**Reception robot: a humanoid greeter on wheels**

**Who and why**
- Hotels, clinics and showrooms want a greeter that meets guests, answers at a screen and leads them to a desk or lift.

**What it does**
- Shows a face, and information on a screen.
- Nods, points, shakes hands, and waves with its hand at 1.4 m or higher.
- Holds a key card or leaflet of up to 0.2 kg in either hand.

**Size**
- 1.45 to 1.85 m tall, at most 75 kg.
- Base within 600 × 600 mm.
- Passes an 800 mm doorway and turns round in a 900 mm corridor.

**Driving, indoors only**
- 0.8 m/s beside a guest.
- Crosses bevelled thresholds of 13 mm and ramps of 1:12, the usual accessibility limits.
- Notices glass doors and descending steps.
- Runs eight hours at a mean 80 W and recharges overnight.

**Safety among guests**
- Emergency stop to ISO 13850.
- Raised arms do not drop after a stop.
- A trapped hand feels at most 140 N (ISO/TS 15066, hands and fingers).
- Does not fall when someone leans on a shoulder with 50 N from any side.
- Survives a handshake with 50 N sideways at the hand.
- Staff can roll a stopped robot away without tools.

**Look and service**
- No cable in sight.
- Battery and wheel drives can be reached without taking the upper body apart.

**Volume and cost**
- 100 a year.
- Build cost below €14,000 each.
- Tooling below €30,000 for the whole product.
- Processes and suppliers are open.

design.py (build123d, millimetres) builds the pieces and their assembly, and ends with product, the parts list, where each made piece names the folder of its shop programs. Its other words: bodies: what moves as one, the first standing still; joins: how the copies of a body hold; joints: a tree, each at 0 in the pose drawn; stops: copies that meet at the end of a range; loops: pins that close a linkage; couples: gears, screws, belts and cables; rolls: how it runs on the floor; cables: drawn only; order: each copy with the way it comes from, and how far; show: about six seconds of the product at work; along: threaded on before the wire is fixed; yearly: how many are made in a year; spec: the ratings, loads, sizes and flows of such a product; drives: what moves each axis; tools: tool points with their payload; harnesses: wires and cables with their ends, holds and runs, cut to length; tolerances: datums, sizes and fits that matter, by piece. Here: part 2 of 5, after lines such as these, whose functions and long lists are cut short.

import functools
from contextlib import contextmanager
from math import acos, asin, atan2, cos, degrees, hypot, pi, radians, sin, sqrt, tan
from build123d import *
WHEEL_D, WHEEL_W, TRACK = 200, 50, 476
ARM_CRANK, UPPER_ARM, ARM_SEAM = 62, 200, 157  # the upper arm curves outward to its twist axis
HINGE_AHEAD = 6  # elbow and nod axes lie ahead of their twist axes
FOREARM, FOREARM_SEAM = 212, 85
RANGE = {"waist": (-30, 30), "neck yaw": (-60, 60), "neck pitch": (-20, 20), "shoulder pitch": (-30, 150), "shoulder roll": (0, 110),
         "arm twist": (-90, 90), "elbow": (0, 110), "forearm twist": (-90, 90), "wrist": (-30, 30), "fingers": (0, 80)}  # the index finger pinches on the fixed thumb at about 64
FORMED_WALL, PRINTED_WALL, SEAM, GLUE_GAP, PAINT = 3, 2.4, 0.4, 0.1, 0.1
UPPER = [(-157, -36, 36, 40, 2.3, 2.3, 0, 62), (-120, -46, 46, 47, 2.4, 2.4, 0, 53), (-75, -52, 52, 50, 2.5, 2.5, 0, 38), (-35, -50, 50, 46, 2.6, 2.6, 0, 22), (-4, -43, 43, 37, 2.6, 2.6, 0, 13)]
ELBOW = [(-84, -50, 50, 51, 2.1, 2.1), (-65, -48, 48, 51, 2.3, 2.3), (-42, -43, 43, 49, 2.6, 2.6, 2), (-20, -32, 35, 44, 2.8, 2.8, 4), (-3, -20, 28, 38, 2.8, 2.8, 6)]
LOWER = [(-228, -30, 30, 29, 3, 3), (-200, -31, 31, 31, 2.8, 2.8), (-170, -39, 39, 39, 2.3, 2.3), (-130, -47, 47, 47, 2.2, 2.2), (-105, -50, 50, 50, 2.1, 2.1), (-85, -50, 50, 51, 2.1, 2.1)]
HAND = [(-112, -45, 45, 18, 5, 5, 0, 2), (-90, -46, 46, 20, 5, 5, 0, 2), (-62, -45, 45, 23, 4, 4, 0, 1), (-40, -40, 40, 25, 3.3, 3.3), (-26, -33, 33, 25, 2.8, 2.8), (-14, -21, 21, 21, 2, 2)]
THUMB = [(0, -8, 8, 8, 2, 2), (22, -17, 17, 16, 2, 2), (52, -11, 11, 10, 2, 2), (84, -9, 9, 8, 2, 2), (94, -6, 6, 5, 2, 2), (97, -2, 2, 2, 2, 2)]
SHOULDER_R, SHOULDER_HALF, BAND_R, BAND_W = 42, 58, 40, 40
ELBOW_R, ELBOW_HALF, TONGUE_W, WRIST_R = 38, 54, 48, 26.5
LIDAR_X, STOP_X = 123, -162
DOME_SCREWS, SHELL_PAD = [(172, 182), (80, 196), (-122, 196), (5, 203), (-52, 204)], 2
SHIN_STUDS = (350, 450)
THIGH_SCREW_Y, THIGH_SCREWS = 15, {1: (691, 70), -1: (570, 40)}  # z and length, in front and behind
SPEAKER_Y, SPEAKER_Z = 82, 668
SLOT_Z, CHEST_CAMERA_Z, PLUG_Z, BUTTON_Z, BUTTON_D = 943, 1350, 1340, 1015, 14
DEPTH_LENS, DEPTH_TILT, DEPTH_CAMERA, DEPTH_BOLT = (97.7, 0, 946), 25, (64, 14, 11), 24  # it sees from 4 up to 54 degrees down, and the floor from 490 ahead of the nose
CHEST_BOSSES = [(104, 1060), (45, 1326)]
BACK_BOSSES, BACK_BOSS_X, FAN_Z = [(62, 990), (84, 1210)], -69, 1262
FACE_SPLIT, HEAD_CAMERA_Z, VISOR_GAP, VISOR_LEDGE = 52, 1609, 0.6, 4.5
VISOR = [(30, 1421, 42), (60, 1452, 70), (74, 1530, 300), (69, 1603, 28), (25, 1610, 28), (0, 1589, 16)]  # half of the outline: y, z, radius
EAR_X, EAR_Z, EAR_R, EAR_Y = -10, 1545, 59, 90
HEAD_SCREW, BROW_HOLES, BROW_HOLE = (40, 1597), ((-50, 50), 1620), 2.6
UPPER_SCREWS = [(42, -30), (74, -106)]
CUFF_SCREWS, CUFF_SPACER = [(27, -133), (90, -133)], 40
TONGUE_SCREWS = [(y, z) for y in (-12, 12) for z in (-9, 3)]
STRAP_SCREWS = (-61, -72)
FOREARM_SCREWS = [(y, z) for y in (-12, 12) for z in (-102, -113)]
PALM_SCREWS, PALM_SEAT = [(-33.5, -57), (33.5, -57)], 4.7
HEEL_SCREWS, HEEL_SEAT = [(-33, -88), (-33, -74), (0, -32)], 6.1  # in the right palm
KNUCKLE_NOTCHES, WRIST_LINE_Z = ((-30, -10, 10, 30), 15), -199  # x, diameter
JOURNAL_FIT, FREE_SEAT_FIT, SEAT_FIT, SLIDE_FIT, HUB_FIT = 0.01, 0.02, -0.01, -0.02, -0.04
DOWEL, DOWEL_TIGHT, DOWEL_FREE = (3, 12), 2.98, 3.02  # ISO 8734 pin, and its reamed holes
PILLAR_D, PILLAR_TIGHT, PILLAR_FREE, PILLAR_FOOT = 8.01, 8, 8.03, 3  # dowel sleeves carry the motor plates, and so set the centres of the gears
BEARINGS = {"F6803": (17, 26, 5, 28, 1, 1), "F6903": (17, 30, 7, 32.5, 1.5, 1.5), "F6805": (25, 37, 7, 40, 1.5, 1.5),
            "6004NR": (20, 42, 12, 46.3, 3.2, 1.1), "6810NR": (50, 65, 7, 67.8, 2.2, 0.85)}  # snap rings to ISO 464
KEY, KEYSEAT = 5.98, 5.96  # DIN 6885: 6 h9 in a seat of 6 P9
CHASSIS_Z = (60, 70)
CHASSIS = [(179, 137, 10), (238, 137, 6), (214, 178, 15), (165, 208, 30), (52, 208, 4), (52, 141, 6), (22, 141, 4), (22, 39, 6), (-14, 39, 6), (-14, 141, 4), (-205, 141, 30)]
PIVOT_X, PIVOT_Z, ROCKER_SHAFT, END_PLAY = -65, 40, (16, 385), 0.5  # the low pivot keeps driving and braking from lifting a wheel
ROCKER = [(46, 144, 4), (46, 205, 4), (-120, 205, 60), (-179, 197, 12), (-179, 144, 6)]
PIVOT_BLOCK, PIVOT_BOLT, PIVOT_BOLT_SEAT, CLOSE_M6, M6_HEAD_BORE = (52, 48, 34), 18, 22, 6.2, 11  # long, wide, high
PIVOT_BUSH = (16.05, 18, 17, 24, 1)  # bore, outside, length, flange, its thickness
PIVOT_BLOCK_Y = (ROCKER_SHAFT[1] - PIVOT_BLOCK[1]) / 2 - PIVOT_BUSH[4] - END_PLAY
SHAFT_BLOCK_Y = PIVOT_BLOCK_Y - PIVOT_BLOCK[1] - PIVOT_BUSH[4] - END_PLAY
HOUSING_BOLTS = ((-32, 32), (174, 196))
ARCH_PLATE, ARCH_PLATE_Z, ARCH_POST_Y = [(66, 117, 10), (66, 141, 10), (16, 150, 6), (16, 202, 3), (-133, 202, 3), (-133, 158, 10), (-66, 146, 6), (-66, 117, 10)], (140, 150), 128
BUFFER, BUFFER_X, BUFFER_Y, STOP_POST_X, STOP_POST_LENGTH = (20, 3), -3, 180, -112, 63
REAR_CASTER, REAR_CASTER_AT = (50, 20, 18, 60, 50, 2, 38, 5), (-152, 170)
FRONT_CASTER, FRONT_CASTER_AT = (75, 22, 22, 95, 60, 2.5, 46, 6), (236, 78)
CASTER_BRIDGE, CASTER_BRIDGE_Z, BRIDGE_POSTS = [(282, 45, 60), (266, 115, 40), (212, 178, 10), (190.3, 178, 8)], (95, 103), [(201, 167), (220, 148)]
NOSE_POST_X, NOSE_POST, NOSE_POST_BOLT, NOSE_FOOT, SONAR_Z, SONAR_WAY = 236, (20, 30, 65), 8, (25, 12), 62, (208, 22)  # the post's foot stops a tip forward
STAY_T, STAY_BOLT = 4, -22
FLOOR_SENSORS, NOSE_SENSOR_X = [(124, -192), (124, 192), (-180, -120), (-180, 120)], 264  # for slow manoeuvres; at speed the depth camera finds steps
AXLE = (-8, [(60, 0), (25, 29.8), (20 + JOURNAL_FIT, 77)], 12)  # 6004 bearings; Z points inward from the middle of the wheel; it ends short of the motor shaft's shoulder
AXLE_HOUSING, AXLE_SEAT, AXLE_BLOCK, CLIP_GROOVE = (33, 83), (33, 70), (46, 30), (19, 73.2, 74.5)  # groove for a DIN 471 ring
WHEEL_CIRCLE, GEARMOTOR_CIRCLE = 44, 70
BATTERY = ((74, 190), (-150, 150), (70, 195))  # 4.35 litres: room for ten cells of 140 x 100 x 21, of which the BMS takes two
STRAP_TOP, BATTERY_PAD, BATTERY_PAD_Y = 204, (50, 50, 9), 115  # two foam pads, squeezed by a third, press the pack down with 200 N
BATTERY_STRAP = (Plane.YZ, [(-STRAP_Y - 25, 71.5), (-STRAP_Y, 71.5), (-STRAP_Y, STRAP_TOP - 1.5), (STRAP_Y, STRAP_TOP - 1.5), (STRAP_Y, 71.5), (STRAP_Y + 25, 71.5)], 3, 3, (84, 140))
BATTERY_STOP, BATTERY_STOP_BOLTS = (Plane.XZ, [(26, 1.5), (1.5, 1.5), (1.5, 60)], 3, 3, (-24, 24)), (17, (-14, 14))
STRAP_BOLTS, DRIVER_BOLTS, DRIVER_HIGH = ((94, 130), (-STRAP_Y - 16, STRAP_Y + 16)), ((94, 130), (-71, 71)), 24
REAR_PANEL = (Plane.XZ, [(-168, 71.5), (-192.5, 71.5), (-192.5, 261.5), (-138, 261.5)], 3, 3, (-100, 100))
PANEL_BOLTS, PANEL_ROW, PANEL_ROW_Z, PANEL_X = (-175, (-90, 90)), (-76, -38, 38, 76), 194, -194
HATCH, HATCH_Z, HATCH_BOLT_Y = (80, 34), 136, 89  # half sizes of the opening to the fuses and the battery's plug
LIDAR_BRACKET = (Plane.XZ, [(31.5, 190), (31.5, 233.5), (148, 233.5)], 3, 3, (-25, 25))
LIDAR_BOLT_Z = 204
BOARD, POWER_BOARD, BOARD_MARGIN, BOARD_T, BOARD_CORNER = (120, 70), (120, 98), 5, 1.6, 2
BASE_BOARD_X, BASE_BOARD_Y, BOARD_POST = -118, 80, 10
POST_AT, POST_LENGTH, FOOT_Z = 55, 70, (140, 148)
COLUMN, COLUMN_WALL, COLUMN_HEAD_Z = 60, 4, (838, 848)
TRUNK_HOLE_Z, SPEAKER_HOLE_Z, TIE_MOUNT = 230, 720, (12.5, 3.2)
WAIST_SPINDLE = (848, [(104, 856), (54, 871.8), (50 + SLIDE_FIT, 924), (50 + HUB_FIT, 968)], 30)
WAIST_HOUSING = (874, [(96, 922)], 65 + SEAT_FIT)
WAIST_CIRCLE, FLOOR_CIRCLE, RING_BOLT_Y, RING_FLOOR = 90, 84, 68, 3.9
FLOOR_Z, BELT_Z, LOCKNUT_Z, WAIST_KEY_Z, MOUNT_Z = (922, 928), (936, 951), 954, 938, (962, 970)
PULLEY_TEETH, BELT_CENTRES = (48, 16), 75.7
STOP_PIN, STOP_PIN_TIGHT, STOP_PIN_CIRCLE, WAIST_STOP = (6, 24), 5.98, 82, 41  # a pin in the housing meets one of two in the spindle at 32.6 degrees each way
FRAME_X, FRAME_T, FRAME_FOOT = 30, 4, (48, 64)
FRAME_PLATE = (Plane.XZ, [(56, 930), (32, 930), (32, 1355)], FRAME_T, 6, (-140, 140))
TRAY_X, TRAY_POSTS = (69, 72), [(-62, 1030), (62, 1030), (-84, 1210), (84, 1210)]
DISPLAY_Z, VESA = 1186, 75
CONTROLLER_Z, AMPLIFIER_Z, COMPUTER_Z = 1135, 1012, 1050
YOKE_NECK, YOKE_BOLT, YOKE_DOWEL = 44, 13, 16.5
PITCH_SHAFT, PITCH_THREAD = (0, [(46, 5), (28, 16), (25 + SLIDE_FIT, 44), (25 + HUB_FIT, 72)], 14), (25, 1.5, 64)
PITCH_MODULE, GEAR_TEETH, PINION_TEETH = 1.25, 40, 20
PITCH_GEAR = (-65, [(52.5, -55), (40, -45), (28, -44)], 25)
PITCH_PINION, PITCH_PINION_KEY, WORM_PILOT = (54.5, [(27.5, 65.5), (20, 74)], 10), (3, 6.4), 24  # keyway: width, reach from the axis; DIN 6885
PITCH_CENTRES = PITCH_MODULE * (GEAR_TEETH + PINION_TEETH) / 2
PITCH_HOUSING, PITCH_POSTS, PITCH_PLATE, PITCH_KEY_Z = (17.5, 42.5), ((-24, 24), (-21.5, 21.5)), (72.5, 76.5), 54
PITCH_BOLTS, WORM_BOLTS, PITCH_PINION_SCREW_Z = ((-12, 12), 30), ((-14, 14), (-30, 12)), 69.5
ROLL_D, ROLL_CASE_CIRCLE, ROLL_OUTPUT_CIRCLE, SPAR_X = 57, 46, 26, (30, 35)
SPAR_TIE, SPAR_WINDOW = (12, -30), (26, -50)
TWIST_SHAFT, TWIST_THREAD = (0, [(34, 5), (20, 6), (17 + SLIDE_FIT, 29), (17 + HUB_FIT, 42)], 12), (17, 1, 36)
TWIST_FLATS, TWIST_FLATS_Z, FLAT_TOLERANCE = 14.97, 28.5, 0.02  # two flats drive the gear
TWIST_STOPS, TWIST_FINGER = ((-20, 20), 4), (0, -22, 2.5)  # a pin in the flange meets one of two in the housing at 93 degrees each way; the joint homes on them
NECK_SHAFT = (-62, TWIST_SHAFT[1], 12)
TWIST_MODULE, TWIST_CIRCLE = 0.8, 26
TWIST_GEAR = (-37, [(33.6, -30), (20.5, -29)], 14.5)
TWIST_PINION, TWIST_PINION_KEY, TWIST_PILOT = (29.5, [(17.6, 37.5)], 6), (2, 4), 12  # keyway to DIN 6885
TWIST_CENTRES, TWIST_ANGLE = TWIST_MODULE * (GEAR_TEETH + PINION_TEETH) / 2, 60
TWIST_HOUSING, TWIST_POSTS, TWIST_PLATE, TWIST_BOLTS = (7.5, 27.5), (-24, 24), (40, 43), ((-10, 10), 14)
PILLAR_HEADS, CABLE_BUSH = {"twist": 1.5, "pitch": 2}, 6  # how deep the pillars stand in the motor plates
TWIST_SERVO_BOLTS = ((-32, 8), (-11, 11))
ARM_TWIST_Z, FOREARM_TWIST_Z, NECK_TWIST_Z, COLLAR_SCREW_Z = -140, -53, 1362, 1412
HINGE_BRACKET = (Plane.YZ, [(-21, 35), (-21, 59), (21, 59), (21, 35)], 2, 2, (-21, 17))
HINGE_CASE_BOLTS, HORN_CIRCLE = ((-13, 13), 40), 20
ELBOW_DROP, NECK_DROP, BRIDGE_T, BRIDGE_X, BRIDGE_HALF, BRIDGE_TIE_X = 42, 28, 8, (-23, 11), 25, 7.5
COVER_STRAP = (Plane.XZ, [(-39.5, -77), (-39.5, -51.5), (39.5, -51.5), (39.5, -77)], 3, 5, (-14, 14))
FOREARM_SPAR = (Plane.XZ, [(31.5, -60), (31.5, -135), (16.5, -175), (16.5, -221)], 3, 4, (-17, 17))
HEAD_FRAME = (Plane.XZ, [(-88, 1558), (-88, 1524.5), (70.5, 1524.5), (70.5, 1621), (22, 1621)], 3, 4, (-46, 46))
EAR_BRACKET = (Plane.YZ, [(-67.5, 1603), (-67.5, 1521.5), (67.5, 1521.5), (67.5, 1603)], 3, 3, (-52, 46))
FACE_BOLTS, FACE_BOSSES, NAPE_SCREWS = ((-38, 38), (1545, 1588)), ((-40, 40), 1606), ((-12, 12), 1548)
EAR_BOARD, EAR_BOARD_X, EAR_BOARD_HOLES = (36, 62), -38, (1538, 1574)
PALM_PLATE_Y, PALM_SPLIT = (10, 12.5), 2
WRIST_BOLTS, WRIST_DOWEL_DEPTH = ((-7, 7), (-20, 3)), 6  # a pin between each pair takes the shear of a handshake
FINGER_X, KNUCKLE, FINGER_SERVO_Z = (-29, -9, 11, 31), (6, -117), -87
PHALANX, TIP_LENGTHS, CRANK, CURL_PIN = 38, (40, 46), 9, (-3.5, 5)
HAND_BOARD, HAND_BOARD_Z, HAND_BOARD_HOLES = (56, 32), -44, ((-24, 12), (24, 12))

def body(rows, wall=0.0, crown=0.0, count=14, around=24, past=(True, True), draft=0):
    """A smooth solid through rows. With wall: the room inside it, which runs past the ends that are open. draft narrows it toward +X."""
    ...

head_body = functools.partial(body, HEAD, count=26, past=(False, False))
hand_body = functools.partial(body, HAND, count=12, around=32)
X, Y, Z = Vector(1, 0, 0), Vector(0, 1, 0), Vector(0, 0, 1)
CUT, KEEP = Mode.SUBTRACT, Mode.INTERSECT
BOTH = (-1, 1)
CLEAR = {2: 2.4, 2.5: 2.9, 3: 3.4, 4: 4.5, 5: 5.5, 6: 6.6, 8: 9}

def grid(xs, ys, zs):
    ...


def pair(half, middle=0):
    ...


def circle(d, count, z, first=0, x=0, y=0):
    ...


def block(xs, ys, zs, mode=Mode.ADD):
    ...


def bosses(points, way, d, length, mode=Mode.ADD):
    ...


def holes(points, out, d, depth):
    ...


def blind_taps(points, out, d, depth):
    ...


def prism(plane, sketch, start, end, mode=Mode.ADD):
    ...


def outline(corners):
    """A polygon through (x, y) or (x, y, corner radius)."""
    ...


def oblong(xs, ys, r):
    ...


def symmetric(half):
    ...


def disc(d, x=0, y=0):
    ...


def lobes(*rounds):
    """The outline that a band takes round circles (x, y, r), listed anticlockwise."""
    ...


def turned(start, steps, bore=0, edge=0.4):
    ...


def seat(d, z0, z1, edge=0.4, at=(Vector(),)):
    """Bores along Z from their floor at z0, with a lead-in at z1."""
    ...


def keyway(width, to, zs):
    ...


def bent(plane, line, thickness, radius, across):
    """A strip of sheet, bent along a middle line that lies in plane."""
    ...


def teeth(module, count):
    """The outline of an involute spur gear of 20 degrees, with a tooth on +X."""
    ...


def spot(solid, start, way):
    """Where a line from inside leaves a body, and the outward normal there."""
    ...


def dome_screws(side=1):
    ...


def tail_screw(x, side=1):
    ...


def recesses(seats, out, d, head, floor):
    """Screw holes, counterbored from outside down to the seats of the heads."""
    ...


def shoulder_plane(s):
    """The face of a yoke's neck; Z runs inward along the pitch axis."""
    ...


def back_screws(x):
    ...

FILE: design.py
# ================================================================ head covers
def visor_outline(inset=0.0):
    rim = symmetric(VISOR).wire()
    return Face(rim.offset_2d(-inset) if inset else rim)


def crescent(inset=0.0, tip=3.5):
    with BuildSketch(mode=Mode.PRIVATE) as s:
        Circle(53 - inset)
        with Locations((19, 0)):
            Circle(44 + inset, mode=CUT)
        fillet(s.vertices().filter_by(lambda v: abs(v.Y) > 5), tip)
    return Pos(EAR_X, EAR_Z) * s.sketch


def neck_opening():
    return oblong((-52, 63), pair(36), 30)


def microphone_opening():
    return oblong((24, 62), pair(17), 6)


@functools.cache
def cranium_form(side, wall=0.0):
    ear, top = Plane((EAR_X, 0, EAR_Z), x_dir=X, z_dir=Z * side), EAR_Y - wall
    with BuildPart() as p:
        add(head_body(wall))
        revolve(ear * outline([(0, 55), (EAR_R + 6 - wall, 55), (EAR_R - 2 - 0.8 * wall, top, 5 - wall), (0, top)]), Axis(ear.origin, Y))
        revolve(ear * Pos(12, 0) * outline([(0, top - 1), (33, top - 1), (33, top), (16, top + 3, 60), (0, top + 3)]), Axis(ear.origin + X * 12, Y))
    return p.part


def cranium(side):
    with BuildPart() as p:
        add(cranium_form(side))
        add(cranium_form(side, FORMED_WALL), mode=CUT)
        block((-200, FACE_SPLIT - SEAM / 2), (side * GLUE_GAP / 2, side * 200), (1300, 1700), KEEP)
        prism(Plane.XY, microphone_opening(), 1618, 1670, CUT)
        prism(Plane.XY, neck_opening(), 1390, 1460, CUT)
        prism(Plane.XZ, crescent(-0.4, 3.9), -side * (EAR_Y - 1.5), -side * 100, CUT)
        prism(Plane.XZ, crescent(3), -side * 60, -side * 100, CUT)
        holes([(HEAD_SCREW[0], side * 90, HEAD_SCREW[1])], Y * side, 6.5, 16)
        holes([(-120, side * NAPE_SCREWS[0][1], NAPE_SCREWS[1])], -X, 6.5, 10)
    return p.part


def make_cranium_left():
    return cranium(1)


def make_cranium_right():
    return cranium(-1)


def brow_holes():
    return [spot(head_body(), q, X) for q in grid(0, *BROW_HOLES)]


def make_face_shell():
    with BuildPart() as p:
        add(head_body())
        block((FACE_SPLIT + SEAM / 2, -200), pair(200), (1300, 1700), CUT)
        add(head_body(FORMED_WALL), mode=CUT)
        prism(Plane.YZ, visor_outline(-VISOR_GAP), FACE_SPLIT + 2, 130, CUT)
        prism(Plane.XY, neck_opening(), 1390, 1430, CUT)
        holes([(120, 0, HEAD_CAMERA_Z)], X, 9.5, 40)
        for at, out in brow_holes():
            holes([at + out * 2], out, BROW_HOLE, 8)
    return p.part


def make_visor():
    with BuildPart() as p:
        prism(Plane.YZ, visor_outline(), FACE_SPLIT, 130)
        add(head_body(), mode=KEEP)
        add(head_body(FORMED_WALL), mode=CUT)
    return p.part


def make_visor_frame():
    """Bonded behind the rim of the face's opening, it is the ledge for the visor and takes the face's two screws."""
    (_, y), z = FACE_BOSSES
    with BuildPart() as p:
        prism(Plane.YZ, visor_outline(-VISOR_LEDGE) - visor_outline(VISOR_LEDGE), 68, 130)
        block((60, 83), pair(49), (1400, 1630), CUT)  # room for display and camera
        for s in BOTH:
            prism(Plane.YZ, lobes((s * y, z, 5), (s * (y - 6), z + 10, 5)), 72, 89)
        add(Pos(-GLUE_GAP, 0, 0) * head_body(FORMED_WALL), mode=KEEP)
        holes(grid(72, *FACE_BOSSES), -X, 2.3, 30)
    return p.part


def make_left_temple_boss():
    x, z = HEAD_SCREW
    with BuildPart() as p:
        bosses([(x, 69, z)], Y, 14, 30)
        add(Pos(0, -GLUE_GAP, 0) * head_body(FORMED_WALL), mode=KEEP)
        recesses([(x, 74, z)], Y, CLEAR[3], 6.5, 5)
    return p.part


def make_right_temple_boss():
    return mirror(make_left_temple_boss(), Plane.XZ)


def make_nape_block():
    x, (ys, z) = HEAD_FRAME[1][0][0] - 1.5, NAPE_SCREWS
    with BuildPart() as p:
        prism(Plane.YZ, lobes(*((y, z, 8) for y in ys)), -125, x)
        add(Pos(GLUE_GAP, 0, 0) * head_body(FORMED_WALL), mode=KEEP)
        recesses(grid(x - 4, ys, z), -X, CLEAR[3], 6.5, 4)
    return p.part


def make_crown_patch():
    with BuildPart() as p:
        prism(Plane.XY, oblong((6, 76), pair(31), 16) - [lobes((30, y, 0.8), (48, y, 0.8)) for y in (-12, -4, 4, 12)], 1610, 1670)
        add(head_body(-1.6), mode=KEEP)
        add(Pos(0, 0, GLUE_GAP) * head_body(), mode=CUT)
    return p.part


def make_crescent_lens():
    with BuildPart() as p:
        prism(Plane.XY, crescent(), 0, 2)
    return p.part


# ================================================================ arm covers
def barrel(plane, r, flat, half):
    """A drum about the plane's X, with a dome at each end."""
    dome = [(flat, r), (flat + (half - flat) * 0.75, r * 0.72), (half, 0)]
    edges = [Edge.make_spline([Vector(s * x, y) for x, y in dome], [X * s, -Y]) for s in BOTH]
    revolve(plane * Face(Wire([*edges, Edge.make_line((-flat, r), (flat, r)), Edge.make_line((-half, 0), (half, 0))])), Axis(plane.origin, plane.x_dir))


def cuff_screws(x):
    return [(x, y, z) for y, z in CUFF_SCREWS]


@functools.cache
def make_upper_arm_front():
    """Front of the left arm, back of the right."""
    drum, slot = Plane((0, 0, 0), x_dir=X, z_dir=-Y), BAND_W / 2 + 0.7
    with BuildPart() as room:
        add(body(UPPER, PRINTED_WALL, past=(True, True)))
        block(pair(80), pair(120), (UPPER[-1][0] - PRINTED_WALL, 10), CUT)
        barrel(drum, SHOULDER_R - PRINTED_WALL, slot + 1, SHOULDER_HALF - PRINTED_WALL)
        bosses([(SPAR_X[1], y, z) for y, z in UPPER_SCREWS], X, 11, 30, CUT)
        bosses(cuff_screws(CUFF_SPACER / 2), X, 10, 30, CUT)
    with BuildPart() as p:
        add(body(UPPER))
        barrel(drum, SHOULDER_R, slot + 1, SHOULDER_HALF)
        block((SEAM / 2, -100), pair(200), pair(300), CUT)
        add(room.part, mode=CUT)
        prism(Plane.YZ, disc(2 * SHOULDER_R + 1), -1, slot, CUT)
        prism(Plane.YZ, outline([(0, 0), (-80, 0), (-48, -64)]), -1, slot, CUT)
        recesses([(SPAR_X[1] + 3, y, z) for y, z in UPPER_SCREWS] + cuff_screws(CUFF_SPACER / 2 + 3), X, CLEAR[3], 6.5, 3)
    return p.part


def make_upper_arm_back():
    return mirror(make_upper_arm_front(), Plane.YZ)


def make_elbow_tongue():
    top, half = UPPER_ARM - ARM_SEAM - 0.7, TONGUE_W / 2
    shape = lambda w: lobes((0, 0, ELBOW_R - 0.5 - w), (-HINGE_AHEAD, top + 8, 28 - w))
    with BuildPart() as p:
        prism(Plane.XZ, shape(0), -half, half)
        prism(Plane.XZ, shape(PRINTED_WALL), -half + 1.6, half - 1.6, CUT)
        prism(Plane.XZ, disc(2 * ELBOW_R - 8), -half, half, CUT)
        block((-22, 18), pair(half), (0, 100), CUT)
        block(pair(50), pair(half), (top, 100), CUT)
        block((17, 34.5), pair(17), (-14, 8))
        recesses([(29, y, z) for y, z in TONGUE_SCREWS], X, CLEAR[2.5], 5.4, 13)
    return p.part


@functools.cache
def elbow_shell():
    drum, slot = Plane((HINGE_AHEAD, 0, 0), x_dir=Y, z_dir=X), TONGUE_W / 2 + 0.6
    with BuildPart() as room:
        add(body(ELBOW, PRINTED_WALL, past=(True, False)))
        barrel(drum, ELBOW_R - PRINTED_WALL, slot + 1, ELBOW_HALF - PRINTED_WALL)
        for s in BOTH:
            block((s * 41, s * 60), pair(30), (STRAP_SCREWS[0] + 5, STRAP_SCREWS[1] - 5), CUT)  # the screws' pad runs out into the wall
    with BuildPart() as p:
        add(body(ELBOW))
        barrel(drum, ELBOW_R, slot + 1, ELBOW_HALF)
        add(room.part, mode=CUT)
        prism(Plane.XZ, disc(2 * ELBOW_R + 1.5, HINGE_AHEAD), -slot, slot, CUT)
        prism(Plane.XZ, outline([(-60, -20), (0, -20), (30, -44), (60, -55), (60, 50), (-60, 50)]), -slot, slot, CUT)
        prism(Plane.XZ, outline([(30, -31), (30, -56.5), (43, -56.5), (51.5, -65), (60, -65), (60, -31)]), -slot - 3, slot + 3, CUT)  # clears the upper arm's cuff at any twist
    return p.part


def elbow_cover(side):
    with BuildPart() as p:
        add(elbow_shell())
        block((HINGE_AHEAD + side * SEAM / 2, -side * 100), pair(100), pair(100), CUT)
        recesses(grid(side * 44, 0, STRAP_SCREWS), X * side, CLEAR[3], 6.5, 4)
    return p.part


def make_elbow_cover_front():
    return elbow_cover(1)


def make_elbow_cover_back():
    return elbow_cover(-1)


def make_forearm_cover():
    with BuildPart() as room:
        add(body(LOWER, PRINTED_WALL))
        for y in BOTH:
            prism(Plane.YZ, lobes(*[(v, z, 5) for v, z in FOREARM_SCREWS if v * y > 0]), 33, 60, CUT)
        bosses([(18, 0, -FOREARM)], X, 7.4, 20, CUT)
    with BuildPart() as groove:
        block(pair(60), pair(60), pair(0.6, WRIST_LINE_Z))
        add(body(LOWER, 0.6), mode=CUT)
    with BuildPart() as p:
        add(body(LOWER))
        add(groove.part, mode=CUT)
        prism(Plane.YZ, outline([(0, -FOREARM - 14, 20), (70, -FOREARM + 17), (70, 0), (-70, 0), (-70, -FOREARM + 17)]), SEAM / 2, 70, KEEP)
        add(room.part, mode=CUT)
        recesses([(41, y, z) for y, z in FOREARM_SCREWS], X, CLEAR[3], 6.5, 8)
        recesses([(29, 0, -FOREARM)], X, CLEAR[3], 10, 11)
    return p.part


def heel_screws(y, side=-1):
    return [(-side * x, y, z) for x, z in HEEL_SCREWS]


def palm_shell(thumb):
    with BuildPart() as room:
        add(hand_body(PRINTED_WALL))
        Sphere(WRIST_R - PRINTED_WALL)
        bosses([(x, PALM_PLATE_Y[thumb], z) for x, z in PALM_SCREWS], Y if thumb else -Y, 9.6, 40, CUT)
        if thumb:
            bosses(heel_screws(PALM_PLATE_Y[1]), Y, 9.6, 40, CUT)
            block(pair(40), (PALM_PLATE_Y[1] + 6, 40), pair(1, HEEL_SCREWS[-1][1]), CUT)  # a rib braces the middle boss
    with BuildPart() as p:
        add(hand_body())
        Sphere(WRIST_R)
        if thumb:
            add(Plane((20, 6, -25), z_dir=(16, 52, -80)) * body(THUMB, around=12))
        add(room.part, mode=CUT)
        prism(Plane.XZ, symmetric([(0, 13), (14, 13), (14, 2), (30, 2), (30, 30)]), -30, 30, CUT)
        holes(grid(KNUCKLE_NOTCHES[0], 30, HAND[0][0]), Y, KNUCKLE_NOTCHES[1], 60)
        for s in BOTH:
            holes([(s * 30, 0, 0)], X * s, 22, 15)
            holes([(s * 30, 0, 0)], X * s, 26, 6.8)
    return p.part


@functools.cache
def make_right_palm():
    with BuildPart() as p:
        add(palm_shell(True))
        block(pair(80), (PALM_SPLIT + SEAM / 2, -80), pair(150), CUT)
        holes([(x, PALM_PLATE_Y[1], z) for x, z in PALM_SCREWS], -Y, 2.3, 6.5)
        recesses(heel_screws(PALM_PLATE_Y[1] + HEEL_SEAT), Y, CLEAR[3], 6.4, HEEL_SEAT)
    return p.part


def make_left_palm():
    return mirror(make_right_palm(), Plane.YZ)


def make_hand_back():
    with BuildPart() as p:
        add(palm_shell(False))
        block(pair(80), (PALM_SPLIT - SEAM / 2, 80), pair(150), CUT)
        bosses([(x, PALM_PLATE_Y[0], z) for x, z in PALM_SCREWS], -Y, 9.6, 10)
        recesses([(x, PALM_PLATE_Y[0] - PALM_SEAT, z) for x, z in PALM_SCREWS], -Y, 3.4, 6.4, PALM_SEAT)
    return p.part


# ================================================================ chassis and column
def stay_place(k, side=1):
    """A stay's frame on the chassis or the arch plate, X outward under its screw; the screw's height and the dome's slope there."""
    at, out = dome_screws(side)[k]
    at = at - out * (FORMED_WALL + SHELL_PAD)
    floor = ARCH_PLATE_Z[1] if at.X < POST_AT else CHASSIS_Z[1]
    return Plane((at.X, at.Y, floor), x_dir=(out.X, out.Y, 0), z_dir=Z), at.Z - floor, acos(out.Z)


def stay_bolt(k, side=1):
    return stay_place(k, side)[0].from_local_coords((STAY_BOLT, 0, 0))


def stay_strip(k):
    _, height, slope = stay_place(k)
    on_tab = lambda s: (s * cos(slope) - STAY_T / 2 * sin(slope), height - s * sin(slope) - STAY_T / 2 * cos(slope))
    return Plane.XZ, [(-30, STAY_T / 2), (on_tab(9)[0], STAY_T / 2), on_tab(9), on_tab(-7)], STAY_T, STAY_T, (-7, 7)


def stay(k):
    _, height, slope = stay_place(k)
    with BuildPart() as p:
        bent(*stay_strip(k))
        holes([(STAY_BOLT, 0, STAY_T)], Z, CLEAR[5], STAY_T)
        holes([(0, 0, height)], Vector(sin(slope), 0, cos(slope)), 4, STAY_T)
    return p.part


def make_front_stay():
    return stay(0)


def make_side_stay():
    return stay(1)


def make_rear_stay():
    return stay(2)


def make_front_arch_stay():
    return stay(3)


def make_rear_arch_stay():
    return stay(4)


def board_holes(size, z=0):
    return grid(pair(size[0] / 2 - BOARD_MARGIN), pair(size[1] / 2 - BOARD_MARGIN), z)


def base_board_place(side):
    return Plane((BASE_BOARD_X, side * BASE_BOARD_Y, CHASSIS_Z[1]), x_dir=Y, z_dir=Z)


def caster_bolts(caster, z, x=0, y=0):
    return grid(pair(caster[6] / 2, x), pair(caster[6] / 2, y), z)


def bridge_posts(z):
    return [Vector(x, s * y, z) for x, y in BRIDGE_POSTS for s in BOTH]


def battery_stop_place():
    return Plane((BATTERY[0][0] - 0.3, 0, CHASSIS_Z[1]), x_dir=-X, z_dir=Z)


def both_sides(half):
    return outline(half + [(x, -y, r) for x, y, r in half[::-1]])


def make_chassis():
    low, top = CHASSIS_Z
    with BuildPart() as p:
        prism(Plane.XY, both_sides(CHASSIS), low, top)
        holes(grid(pair(POST_AT), pair(POST_AT) + pair(ARCH_POST_Y), top), Z, 8, top - low)
        holes(grid(pair(PIVOT_BOLT, PIVOT_X), pair(SHAFT_BLOCK_Y), top) + bridge_posts(top), Z, 6, top - low)
        holes([battery_stop_place().from_local_coords(q) for q in grid(*BATTERY_STOP_BOLTS, 0)], Z, 5, top - low)
        holes(grid(*STRAP_BOLTS, top) + grid(*PANEL_BOLTS, top) + [stay_bolt(k, s) for k in range(2) for s in BOTH], Z, 5, top - low)
        holes([base_board_place(s).from_local_coords(q) for s, size in zip(BOTH, (POWER_BOARD, BOARD)) for q in board_holes(size)], Z, 3, top - low)
        holes([(x, y, top) for x, y in FLOOR_SENSORS], Z, 16.4, top - low)
    return p.part


def make_caster_bridge():
    """Its rear edge is the battery's front stop."""
    (low, top), (x, y) = CASTER_BRIDGE_Z, FRONT_CASTER_AT
    with BuildPart() as p:
        prism(Plane.XY, both_sides(CASTER_BRIDGE), low, top)
        holes(bridge_posts(top), Z, CLEAR[6], top - low)
        holes([q for s in BOTH for q in caster_bolts(FRONT_CASTER, top, x, s * y)], Z, FRONT_CASTER[7], top - low)
        holes(grid(NOSE_POST_X, pair(NOSE_POST_BOLT), top), Z, CLEAR[5], top - low)
        holes([(NOSE_SENSOR_X, 0, top), (*SONAR_WAY, top)], Z, 16.4, top - low)
    return p.part


def make_bridge_post():
    with BuildPart() as p:
        prism(Plane.XY, disc(16) - disc(8), 0, CASTER_BRIDGE_Z[0] - CHASSIS_Z[1])
    return p.part


def make_nose_post():
    (deep, wide, high), top = NOSE_POST, CASTER_BRIDGE_Z[0]
    with BuildPart() as p:
        block(pair(deep / 2), pair(wide / 2), (top - high, top))
        holes([(deep / 2, 0, SONAR_Z)], X, 16.5, deep)  # for the forward ultrasonic sensor
        blind_taps(grid(0, pair(NOSE_POST_BOLT), top), Z, 5, 10)
        blind_taps([(0, 0, top - high)], -Z, 6, 12)
    return p.part


def make_axle():
    with BuildPart() as p:
        turned(*AXLE)
        prism(Plane.XY, disc(22) - disc(CLIP_GROOVE[0]), *CLIP_GROOVE[1:], CUT)
        block((0, 7.8), pair(2), (AXLE[0], AXLE[1][-1][1]), CUT)  # keyway, DIN 6885
        holes(circle(WHEEL_CIRCLE, 4, 0, 45), Z, 6, 8)
    return p.part


def make_axle_housing():
    (front, back), (wide, high) = AXLE_HOUSING, AXLE_BLOCK
    with BuildPart() as p:
        prism(Plane.XY, oblong(pair(wide), pair(high), 3), front, back)
        seat(48, AXLE_SEAT[1], back)
        seat(42 + FREE_SEAT_FIT, *AXLE_SEAT)
        blind_taps(circle(GEARMOTOR_CIRCLE, 4, back, 45), Z, 5, 12)
        blind_taps(grid(HOUSING_BOLTS[0], -high, [TRACK / 2 - y for y in HOUSING_BOLTS[1]]), -Y, 6, 12)
    return p.part


def make_rocker():
    low, top = CHASSIS_Z
    with BuildPart() as p:
        prism(Plane.XY, outline(ROCKER), low, top)
        holes(grid(*HOUSING_BOLTS, top) + grid(STOP_POST_X, BUFFER_Y, top), Z, CLOSE_M6, top - low)
        holes(grid(pair(PIVOT_BOLT, PIVOT_X), PIVOT_BLOCK_Y, top), Z, 6, top - low)
        holes(caster_bolts(REAR_CASTER, top, *REAR_CASTER_AT), Z, REAR_CASTER[7], top - low)
    return p.part


def hanger(bore, set_screw=False):
    """A block for the rockers' shaft; Z runs down from the plate under which it is screwed."""
    (long, wide, high), axis = PIVOT_BLOCK, CHASSIS_Z[0] - PIVOT_Z
    with BuildPart() as p:
        prism(Plane.XY, oblong(pair(long / 2), pair(wide / 2), 3), 0, high)
        recesses(grid(pair(PIVOT_BOLT), 0, PIVOT_BOLT_SEAT), Z, CLOSE_M6, M6_HEAD_BORE, PIVOT_BOLT_SEAT)
        holes([(0, wide / 2, axis)], Y, bore, wide)
        if set_screw:
            holes([(0, 0, high)], Z, 4, high - axis)
    return p.part


def make_pivot_block():
    return hanger(PIVOT_BUSH[1] + JOURNAL_FIT)


def make_shaft_block():
    return hanger(ROCKER_SHAFT[0] + FREE_SEAT_FIT, set_screw=True)


def make_stop_post():
    with BuildPart() as p:
        prism(Plane.XY, disc(BUFFER[0]), 0, STOP_POST_LENGTH)
        blind_taps([(0, 0, 0)], -Z, 6, 12)
    return p.part


def rocker_stop(x, z):
    """The angle by which the wheel's end of a rocker has risen when a buffer that stands at x and z meets the arch plate."""
    reach, high = abs(x - PIVOT_X) + BUFFER[0] / 2 - 1, z + BUFFER[1] - PIVOT_Z
    angle = degrees(asin((ARCH_PLATE_Z[0] - PIVOT_Z) / hypot(reach, high)) - atan2(high, reach))
    return round(angle if x > PIVOT_X else -angle, 2)


def make_arch_plate():
    low, top = ARCH_PLATE_Z
    with BuildPart() as p:
        prism(Plane.XY, outline(ARCH_PLATE), low, top)
        holes(grid(pair(POST_AT), ARCH_POST_Y, top), Z, CLEAR[8], top - low)
        holes([stay_bolt(k) for k in (2, 3, 4)], Z, 5, top - low)
    return p.part

def make_battery_stop():
    with BuildPart() as p:
        bent(*BATTERY_STOP)
        holes(grid(*BATTERY_STOP_BOLTS, 3), Z, CLEAR[5], 3)
    return p.part


def make_battery_strap():
    with BuildPart() as p:
        bent(*BATTERY_STRAP)
        holes(grid(*STRAP_BOLTS, 73), Z, CLEAR[5], 3)
        holes(grid(*DRIVER_BOLTS, STRAP_TOP), Z, 3, 3)
    return p.part


def make_rear_panel():
    with BuildPart() as p:
        bent(*REAR_PANEL)
        prism(Plane.YZ, symmetric([(100, 60), (100, 214, 8), (24, 248, 8), (24, 270)]), -200, -130, KEEP)
        holes(grid(*PANEL_BOLTS, 73), Z, CLEAR[5], 3)
        prism(Plane.YZ, oblong(pair(HATCH[0]), pair(HATCH[1], HATCH_Z), 10), -200, -190, CUT)
        holes(grid(PANEL_X, pair(HATCH_BOLT_Y), HATCH_Z) + [tail_screw(PANEL_X, s) for s in BOTH], -X, 4, 3)
        holes(grid(PANEL_X, (0, *PANEL_ROW), PANEL_ROW_Z), -X, 16.4, 3)
        holes([(STOP_X, 0, 263)], Z, 22.3, 3)  # IEC 60947 panel hole
        holes(grid(STOP_X, pair(17), 263), Z, CLEAR[3], 3)
    return p.part


def make_hatch_cover():
    with BuildPart() as p:
        prism(Plane.YZ, oblong(pair(HATCH_BOLT_Y + 7), pair(HATCH[1] + 6, HATCH_Z), 10), PANEL_X - 1.5, PANEL_X)
        holes(grid(PANEL_X, pair(HATCH_BOLT_Y), HATCH_Z), X, CLEAR[4], 1.5)
    return p.part


def make_lidar_bracket():
    with BuildPart() as p:
        bent(*LIDAR_BRACKET)
        holes(grid(33, pair(14), LIDAR_BOLT_Z), X, CLEAR[4], 3)
        holes(grid(LIDAR_X, pair(20), 235), Z, CLEAR[3], 3)
    return p.part


def make_column_post():
    with BuildPart() as p:
        prism(Plane.XY, disc(20) - disc(10), 0, POST_LENGTH)
    return p.part


def make_column_foot():
    with BuildPart() as p:
        prism(Plane.XY, oblong(pair(70), pair(70), 12) - disc(30), *FOOT_Z)
        holes(grid(pair(POST_AT), pair(POST_AT), FOOT_Z[1]), Z, CLEAR[8], 8)
    return p.part


def make_column_tube():
    half = COLUMN / 2
    with BuildPart() as p:
        prism(Plane.XY, oblong(pair(half), pair(half), 2 * COLUMN_WALL) - oblong(pair(half - COLUMN_WALL), pair(half - COLUMN_WALL), COLUMN_WALL), FOOT_Z[1], COLUMN_HEAD_Z[0])  # EN 10219
        holes([(-half, 0, TRUNK_HOLE_Z)], -X, 36, COLUMN_WALL)
        holes([(half, 0, SPEAKER_HOLE_Z)], X, 36, COLUMN_WALL)
        holes(grid(half, pair(14), (LIDAR_BOLT_Z, SPEAKER_Z)), X, 4, COLUMN_WALL)
        holes(grid(-half, 0, SHIN_STUDS), -X, 4, COLUMN_WALL)
        for s, (z, _) in THIGH_SCREWS.items():
            holes(grid(s * half, pair(THIGH_SCREW_Y), z), X * s, 4, COLUMN_WALL)
    return p.part


def make_column_head():
    with BuildPart() as p:
        prism(Plane.XY, lobes((0, -25, 53), (0, 25, 53)) - disc(34), *COLUMN_HEAD_Z)
        holes(circle(WAIST_CIRCLE, 6, COLUMN_HEAD_Z[1]), Z, 6, 10)
        holes(grid(0, pair(RING_BOLT_Y), COLUMN_HEAD_Z[1]), Z, 4, 10)
    return p.part


def make_speaker_plate():
    with BuildPart() as p:
        prism(Plane.YZ, oblong(pair(108), pair(14, SPEAKER_Z), 5), 30, 32)
        holes(grid(32, (*pair(14), *pair(16, SPEAKER_Y), *pair(16, -SPEAKER_Y)), SPEAKER_Z), X, CLEAR[4], 2)
    return p.part


# ================================================================ waist and torso frame
def keyseat(z, floor):
    prism(Plane.YZ, lobes((0, z - 5, KEYSEAT / 2), (0, z + 5, KEYSEAT / 2)), floor, floor + 10, CUT)


def stop_pins(z, *angles):
    return [q for angle in angles for q in circle(STOP_PIN_CIRCLE, 1, z, angle)]


def make_waist_spindle():
    with BuildPart() as p:
        turned(*WAIST_SPINDLE)
        keyseat(WAIST_KEY_Z, 22.5)
        holes(circle(WAIST_CIRCLE, 6, 856), Z, CLEAR[6], 8)
        holes(stop_pins(856, *pair(WAIST_STOP)), Z, STOP_PIN_TIGHT, 8)
    return p.part


def make_waist_housing():
    with BuildPart() as p:
        turned(*WAIST_HOUSING)
        blind_taps(circle(FLOOR_CIRCLE, 6, FLOOR_Z[0]), Z, 5, 12)
        holes(stop_pins(WAIST_HOUSING[0], 0), -Z, STOP_PIN_TIGHT, 15)
    return p.part


def make_torso_floor():
    with BuildPart() as p:
        prism(Plane.XY, oblong(pair(57), pair(78), 12) - disc(70), *FLOOR_Z)
        holes(circle(FLOOR_CIRCLE, 6, FLOOR_Z[1]), Z, CLEAR[5], 6)
        holes(grid(pair(FRAME_FOOT[0]), pair(FRAME_FOOT[1]), FLOOR_Z[1]), Z, 6, 6)
    return p.part


def make_waist_motor_mount():
    with BuildPart() as p:
        prism(Plane.XY, oblong(pair(FRAME_X), pair(22), 3), 0, 8)
        seat(25, 0, 8)
        holes(circle(35, 4, 8, 45), Z, CLEAR[3], 8)
        for s in BOTH:
            blind_taps(grid(s * FRAME_X, pair(12), 4), X * s, 4, 9.5)
    return p.part


@functools.cache
def make_frame_plate():
    face = FRAME_X + FRAME_T
    with BuildPart() as p:
        bent(*FRAME_PLATE)
        prism(Plane.YZ, symmetric([(76, 920), (76, 948), (96, 958, 4), (96, 976, 4), (76, 1000, 20), (76, 1180, 30), (137, 1246, 4), (119, 1296, 4), (26, 1304, 10), (16, 1355)]), 20, 60, KEEP)
        prism(Plane.YZ, symmetric([(50, 900), (50, 976, 16)]), 20, 60, CUT)
        for ys, zs in ((pair(50), (1090, 1208)), (pair(19), pair(19, FAN_Z)), (pair(26), (1012, 1072)), ((34, 84), (1232, 1284)), ((-84, -34), (1232, 1284))):
            prism(Plane.YZ, oblong(ys, zs, 12), 20, 60, CUT)
        for y in (*pair(12, BELT_CENTRES), *pair(12, -BELT_CENTRES)):  # slots for tensioning the belt
            prism(Plane.YZ, lobes((y - 1.5, MOUNT_Z[0] + 4, 2.25), (y + 1.5, MOUNT_Z[0] + 4, 2.25)), 20, 60, CUT)
        holes(grid(FRAME_FOOT[0], pair(FRAME_FOOT[1]), 932), Z, CLEAR[6], FRAME_T)
        holes([shoulder_plane(s).from_local_coords(q) for s in BOTH for q in grid(s * face, *PITCH_BOLTS)], X, CLEAR[5], FRAME_T)
        holes(grid(face, TWIST_BOLTS[0], NECK_TWIST_Z - TWIST_BOLTS[1]), X, CLEAR[3], FRAME_T)
        holes([(face, y, z) for y, z in TRAY_POSTS] + back_screws(face)[:2], X, 4, FRAME_T)
        holes(grid(face, pair(20), pair(20, FAN_Z)), X, 3, FRAME_T)
    return p.part


def controller_posts(x):
    return [Vector(x, q.X, CONTROLLER_Z + q.Y) for q in board_holes(BOARD)]


def make_screen_tray():
    x = TRAY_X[1]
    with BuildPart() as p:
        prism(Plane.YZ, symmetric([(38, 934, 4), (72, 1010, 10), (111, 1052, 4), (111, 1068, 4), (72, 1100, 10), (72, 1180, 10), (93, 1210, 8), (72, 1240, 10), (72, 1290, 10), (50, 1333, 4), (32, 1333, 4), (24, 1318, 4)]), *TRAY_X)
        prism(Plane.YZ, oblong(pair(26), pair(26, DISPLAY_Z), 8) + oblong(pair(10), (951, 967), 2) + oblong(pair(6), pair(7, COMPUTER_Z), 2), *TRAY_X, CUT)
        holes([(x, y, z) for y, z in TRAY_POSTS] + grid(x, pair(VESA / 2), pair(VESA / 2, DISPLAY_Z)), X, CLEAR[4], 3)  # VESA 75
        holes([(x, s * y, z) for y, z in CHEST_BOSSES for s in BOTH] + grid(x, pair(DEPTH_BOLT), SLOT_Z), X, CLEAR[3], 3)
        holes(controller_posts(x) + grid(x, pair(34), AMPLIFIER_Z) + grid(x, pair(17), BUTTON_Z), X, 3, 3)
    return p.part


# ================================================================ sleeves between the inner rings of each pair of bearings
def sleeve_blank(code, seat_zs):
    bore, _, width, _, proud, _ = BEARINGS[code]
    return 0, [(bore + 4, round(seat_zs[1] - seat_zs[0] + 2 * (proud - width), 2))], bore + 0.1


AXLE_SLEEVE, WAIST_SLEEVE = sleeve_blank("6004NR", AXLE_SEAT), sleeve_blank("6810NR", (WAIST_HOUSING[0], FLOOR_Z[0]))
SHOULDER_SLEEVE, TWIST_SLEEVE = sleeve_blank("F6805", PITCH_HOUSING), sleeve_blank("F6903", TWIST_HOUSING)


def sleeve(blank):
    with BuildPart() as p:
        turned(*blank, edge=0.3)
    return p.part


def make_axle_sleeve():
    return sleeve(AXLE_SLEEVE)


def make_waist_sleeve():
    return sleeve(WAIST_SLEEVE)


def make_shoulder_sleeve():
    return sleeve(SHOULDER_SLEEVE)


def make_twist_sleeve():
    return sleeve(TWIST_SLEEVE)


# ================================================================ shoulder
def pillar_seats(posts, top):
    seat(PILLAR_TIGHT, top - PILLAR_FOOT, top, at=grid(*posts, 0))
    blind_taps(grid(*posts, top - PILLAR_FOOT), Z, 4, 9.5)


def make_shoulder_housing():
    with BuildPart() as p:
        prism(Plane.XY, oblong(pair(FRAME_X), pair(27), 3), *PITCH_HOUSING)
        seat(37 + SEAT_FIT, *PITCH_HOUSING)
        pillar_seats(PITCH_POSTS, PITCH_HOUSING[1])
        for s in BOTH:
            blind_taps(grid(s * FRAME_X, *PITCH_BOLTS), X * s, 5, 9.5)
    return p.part


def make_shoulder_shaft():
    with BuildPart() as p:
        turned(*PITCH_SHAFT)
        keyseat(PITCH_KEY_Z, 10)
        holes(grid(pair(YOKE_BOLT), pair(YOKE_BOLT), 5), Z, CLEAR[4], 5)
        holes(grid(pair(YOKE_DOWEL), 0, 5), Z, DOWEL_FREE, 5)
    return p.part


def gear(blank, module, count, key=None, screw_z=None):
    """A set screw over the key only keeps the gear from sliding."""
    start, steps, _ = blank
    with BuildPart() as p:
        turned(*blank, edge=0.3)
        prism(Plane.XY, disc(steps[0][0] + 4) - teeth(module, count), start, steps[0][1], CUT)
        if key:
            keyway(*key, (start, steps[-1][1]))
        if screw_z:
            bosses([(0, 0, screw_z)], X, 4, steps[1][0] / 2, CUT)
    return p.part


def make_shoulder_gear():
    return gear(PITCH_GEAR, PITCH_MODULE, GEAR_TEETH, (6, 14.2))


def make_shoulder_pinion():
    return gear(PITCH_PINION, PITCH_MODULE, PINION_TEETH, PITCH_PINION_KEY, PITCH_PINION_SCREW_Z)


def make_worm_plate():
    top = PITCH_PLATE[1]
    with BuildPart() as p:
        prism(Plane.XY, symmetric([(21, -75, 6), (29.5, -25, 6), (29.5, 29, 6)]) - disc(20), *PITCH_PLATE)
        seat(WORM_PILOT, *PITCH_PLATE[::-1], at=[Y * -PITCH_CENTRES])
        seat(PILLAR_FREE, PITCH_PLATE[0] + PILLAR_HEADS["pitch"], PITCH_PLATE[0], at=grid(*PITCH_POSTS, 0))
        holes(grid(*PITCH_POSTS, top) + [q - Y * PITCH_CENTRES for q in grid(*WORM_BOLTS, top)], Z, CLEAR[4], 4)
    return p.part


def make_shoulder_yoke():
    """Z is the roll axis; the neck points to -X."""
    half = BAND_W / 2
    with BuildPart() as p:
        prism(Plane.XY, lobes((0, 0, BAND_R + 1), (3 - YOKE_NECK, 15, 3), (3 - YOKE_NECK, -15, 3)), -half, half)
        seat(ROLL_D + 0.2, 4 - half, half)
        holes([(0, 0, 4 - half)], Z, 32, 4)
        holes(circle(ROLL_CASE_CIRCLE, 6, 4 - half, 30), Z, CLEAR[3], 4)
        holes([(-YOKE_NECK, 0, 0)], -X, 16, 20)
        blind_taps(grid(-YOKE_NECK, pair(YOKE_BOLT), pair(YOKE_BOLT)), -X, 4, 9)
        holes(grid(-YOKE_NECK, 0, pair(YOKE_DOWEL)), -X, DOWEL_TIGHT, 7.5)
    return p.part


def upper_spar(idler):
    bolt_z = ARM_TWIST_Z + TWIST_BOLTS[1]
    with BuildPart() as p:
        prism(Plane.XY, lobes((0, 0, 25), (ARM_CRANK - 10, bolt_z, 5.5), (ARM_CRANK + 10, bolt_z, 5.5), (*UPPER_SCREWS[1], 5), (*UPPER_SCREWS[0], 6)), 0, 5)
        prism(Plane.XY, lobes((*SPAR_WINDOW, 12), (55, -100, 7)), 0, 5, CUT)
        holes(grid(pair(10, ARM_CRANK), bolt_z, 5), Z, CLEAR[3], 5)
        holes([(y, z, 5) for y, z in UPPER_SCREWS], Z, 3, 5)
        if idler:
            seat(37 + SEAT_FIT, 0, 5)
            holes(circle(10, 2, 5, 25, *SPAR_TIE), Z, 4.5, 5)
        else:
            holes(circle(ROLL_OUTPUT_CIRCLE, 4, 5, 45), Z, CLEAR[4], 5)
    return p.part


def make_drive_spar():
    return upper_spar(False)


def make_idler_spar():
    return upper_spar(True)


# ================================================================ twist joints and hinges
def make_twist_housing():
    with BuildPart() as p:
        prism(Plane.XY, oblong(pair(SPAR_X[0]), pair(18.5), 3), *TWIST_HOUSING)
        seat(30 + SEAT_FIT, *TWIST_HOUSING)
        pillar_seats((TWIST_POSTS, 0), TWIST_HOUSING[1])
        holes(grid(*TWIST_STOPS, TWIST_HOUSING[0]), -Z, DOWEL_TIGHT, 6.5)
        for s in BOTH:
            blind_taps(grid(s * SPAR_X[0], *TWIST_BOLTS), X * s, 3, 7)
    return p.part


def twist_spindle(blank):
    turned(*blank)
    for s in BOTH:
        block((s * TWIST_FLATS / 2, s * 10), pair(6), (TWIST_FLATS_Z, 50), CUT)
    holes([(0, -17, TWIST_FINGER[2])], -Y, DOWEL_TIGHT, 7.5)


def make_twist_shaft():
    with BuildPart() as p:
        twist_spindle(TWIST_SHAFT)
        holes(circle(TWIST_CIRCLE, 4, 0, 45), -Z, 3, 5)
    return p.part


def make_neck_shaft():
    with BuildPart() as p:
        twist_spindle(NECK_SHAFT)
        blind_taps(circle(TWIST_CIRCLE, 4, NECK_SHAFT[0], 45), -Z, 3, 9)
        blind_taps([(-17, 0, NECK_TWIST_Z - COLLAR_SCREW_Z)], -X, 3, 7)
    return p.part


def twist_gear_bore():
    return disc(17) & outline([(x * round(TWIST_FLATS) / 2, y * 10) for x, y in ((-1, -1), (1, -1), (1, 1), (-1, 1))])


def make_twist_gear():
    with BuildPart() as p:
        add(gear(TWIST_GEAR, TWIST_MODULE, GEAR_TEETH))
        prism(Plane.XY, twist_gear_bore().face(), TWIST_GEAR[0], 0, CUT)
    return p.part


def make_twist_pinion():
    return gear(TWIST_PINION, TWIST_MODULE, PINION_TEETH, TWIST_PINION_KEY)


def twist_pinion_at():
    return (X * TWIST_CENTRES).rotate(Axis.Z, TWIST_ANGLE)


def make_servo_plate():
    at, top = twist_pinion_at(), TWIST_PLATE[1]
    with BuildPart() as p:
        prism(Plane.XY, symmetric([(12, -20, 12), (29.5, -8, 8), (29.5, 14, 20), (24, 36, 4)]) - disc(30), *TWIST_PLATE)
        seat(TWIST_PILOT, *TWIST_PLATE[::-1], at=[at])
        seat(PILLAR_FREE, TWIST_PLATE[0] + PILLAR_HEADS["twist"], TWIST_PLATE[0], at=grid(TWIST_POSTS, 0, 0))
        holes(grid(TWIST_POSTS, 0, top), Z, CLEAR[4], 3)
        holes([q + at for q in grid(*TWIST_SERVO_BOLTS, top)], Z, CLEAR[2.5], 3)
    return p.part


def make_hinge_bracket():
    with BuildPart() as p:
        bent(*HINGE_BRACKET)
        holes([(-HINGE_AHEAD, 0, 60)], Z, 14, 2)
        holes(circle(TWIST_CIRCLE, 4, 60, 45, -HINGE_AHEAD), Z, CLEAR[3], 2)
        holes(grid(HINGE_CASE_BOLTS[0], 22, HINGE_CASE_BOLTS[1]), Y, CLEAR[2.5], 44)
    return p.part


def make_hinge_bridge():
    with BuildPart() as p:
        prism(Plane.XY, oblong(BRIDGE_X, pair(BRIDGE_HALF), 2) - disc(14, -HINGE_AHEAD), -BRIDGE_T, 0)
        block(pair(4.5, -HINGE_AHEAD), (-BRIDGE_HALF, 0), (-BRIDGE_T, 0), CUT)  # cable way
        holes(circle(TWIST_CIRCLE, 4, 0, 45, -HINGE_AHEAD), Z, CLEAR[3], BRIDGE_T)
        for s in BOTH:
            blind_taps(grid(pair(11, -HINGE_AHEAD), s * BRIDGE_HALF, -BRIDGE_T / 2), Y * s, 3, 8)
    return p.part


def cheek(drop, idler):
    thick, low = 4 if idler else 3, -drop - BRIDGE_T
    with BuildPart() as p:
        prism(Plane.XY, lobes((0, 0, 18), (BRIDGE_X[0] + 3, low + 3, 3), (BRIDGE_X[1] - 3, low + 3, 3)), 0, thick)
        holes(grid(pair(11, -HINGE_AHEAD), low + BRIDGE_T / 2, thick), Z, CLEAR[3], thick)
        if idler:
            seat(26 + SEAT_FIT, 0, thick)
        else:
            holes(circle(HORN_CIRCLE, 4, thick, 45), Z, CLEAR[3], thick)
        if idler and drop == ELBOW_DROP:
            prism(Plane.XY, lobes((-HINGE_AHEAD, low, 4.5), (-HINGE_AHEAD, -drop, 4.5)), 0, thick, CUT)
            holes(grid(pair(4.5, -HINGE_AHEAD), -26, thick), Z, 4.5, thick)
    return p.part


def make_elbow_horn_cheek():
    return cheek(ELBOW_DROP, False)


def make_elbow_idler_cheek():
    return cheek(ELBOW_DROP, True)


def make_neck_horn_cheek():
    return cheek(NECK_DROP, False)


def make_neck_idler_cheek():
    return cheek(NECK_DROP, True)


def make_cover_strap():
    with BuildPart() as p:
        bent(*COVER_STRAP)
        holes([(0, 0, -50)], Z, 14, 3)
        holes(circle(TWIST_CIRCLE, 4, -50, 45), Z, CLEAR[3], 3)
        holes(grid(41, 0, STRAP_SCREWS), X, 3, 82)
    return p.part


def make_forearm_spar():
    with BuildPart() as p:
        bent(*FOREARM_SPAR)
        prism(Plane.YZ, symmetric([(9.5, -221, 8), (9.5, -128), (17, -120, 4), (17, -60, 2)]), 0, 40, KEEP)
        holes(grid(33, TWIST_BOLTS[0], FOREARM_TWIST_Z - TWIST_BOLTS[1]) + grid(18, 0, -FOREARM), X, CLEAR[3], 3)
        holes([(33, y, z) for y, z in FOREARM_SCREWS], X, 3, 3)
        holes(grid(18, pair(6), -FOREARM), X, CLEAR[2], 3)
    return p.part


# ================================================================ head frame
def make_head_frame():
    with BuildPart() as p:
        bent(*HEAD_FRAME)
        for s in BOTH:
            block((-100, -62), (s * 22, s * 50), (1500, 1600), CUT)
            block((0, 80), (s * 20, s * 50), (1611, 1630), CUT)
        holes(circle(TWIST_CIRCLE, 4, 1526, 45), Z, 3, 3)
        holes(grid(72, *FACE_BOLTS) + grid(72, *FACE_BOSSES), X, CLEAR[3], 3)
        holes(grid(72, pair(13), HEAD_CAMERA_Z - 3), X, CLEAR[2], 3)
        holes(grid(-86.5, *NAPE_SCREWS), X, 3, 3)
        holes(grid(36, pair(14), 1622.5), Z, CLEAR[2], 3)
        prism(Plane.YZ, oblong(pair(6), pair(5, HEAD_CAMERA_Z - 5), 2), 60, 80, CUT)
        prism(Plane.XY, oblong((26, 54), pair(28), 8), 1520, 1530, CUT)
    return p.part


def make_ear_bracket():
    with BuildPart() as p:
        bent(*EAR_BRACKET)
        prism(Plane.XZ, outline([(-52, 1510), (20, 1510), (20, 1570, 10), (46, 1591, 3), (46, 1603, 3), (20, 1603, 10), (-52, 1583, 5)]), -80, 80, KEEP)
        holes(circle(TWIST_CIRCLE, 4, 1523, 45), Z, CLEAR[3], 3)
        holes(grid(EAR_BOARD_X, 69, EAR_BOARD_HOLES) + grid(HEAD_SCREW[0], 69, HEAD_SCREW[1]), Y, 3, 138)
    return p.part


# ================================================================ hand
def palm_points(xs, zs):
    return grid(xs, PALM_PLATE_Y[1], zs)


def make_palm_plate():
    with BuildPart() as p:
        prism(Plane.XZ, symmetric([(39, -109.5, 2), (39, -53, 4), (26, -30, 4), (11.5, -22, 3), (11.5, 7.5, 2)]), -PALM_PLATE_Y[1], -PALM_PLATE_Y[0])
        holes(palm_points(*WRIST_BOLTS), Y, CLEAR[3], 2.5)
        holes(palm_points(0, WRIST_BOLTS[1]), Y, DOWEL_TIGHT, 2.5)
        holes(sorted({q for s in BOTH for q in heel_screws(PALM_PLATE_Y[1], s)}), Y, 3, 2.5)
        holes([(x, PALM_PLATE_Y[1], z) for x, z in PALM_SCREWS], Y, CLEAR[3], 2.5)
        holes([(x, PALM_PLATE_Y[1], HAND_BOARD_Z + z) for x, z in HAND_BOARD_HOLES], Y, 2.5, 2.5)
        for x in FINGER_X:
            holes(palm_points(x - 2, (-99, -106)), Y, CLEAR[2.5], 2.5)
            holes(palm_points(pair(4.5, x - 3.5), FINGER_SERVO_Z + 20.5), Y, 2, 2.5)
    return p.part


# Finger pieces: X runs along the finger, Y toward the palm.
def crank_pin():
    return (Y * -CRANK).rotate(Axis.Z, -RANGE["fingers"][1] / 2)


def make_knuckle():
    with BuildPart() as p:
        prism(Plane.XY, lobes((0, 0, 5.5), (*CURL_PIN, 3.2)) + outline([(0, -4), (0, 4), (-21.5, 4), (-21.5, -4, 2)]), 0, 8)
        holes([(0, 0, 8)], Z, 3, 8)
        holes([(*CURL_PIN, 8)], Z, 2, 8)
        holes(grid((-18, -11), 4, 4), Y, 2.5, 8)
    return p.part


def finger_pad():
    return oblong((10.3, PHALANX - 10.3), pair(5.8), 2.5)
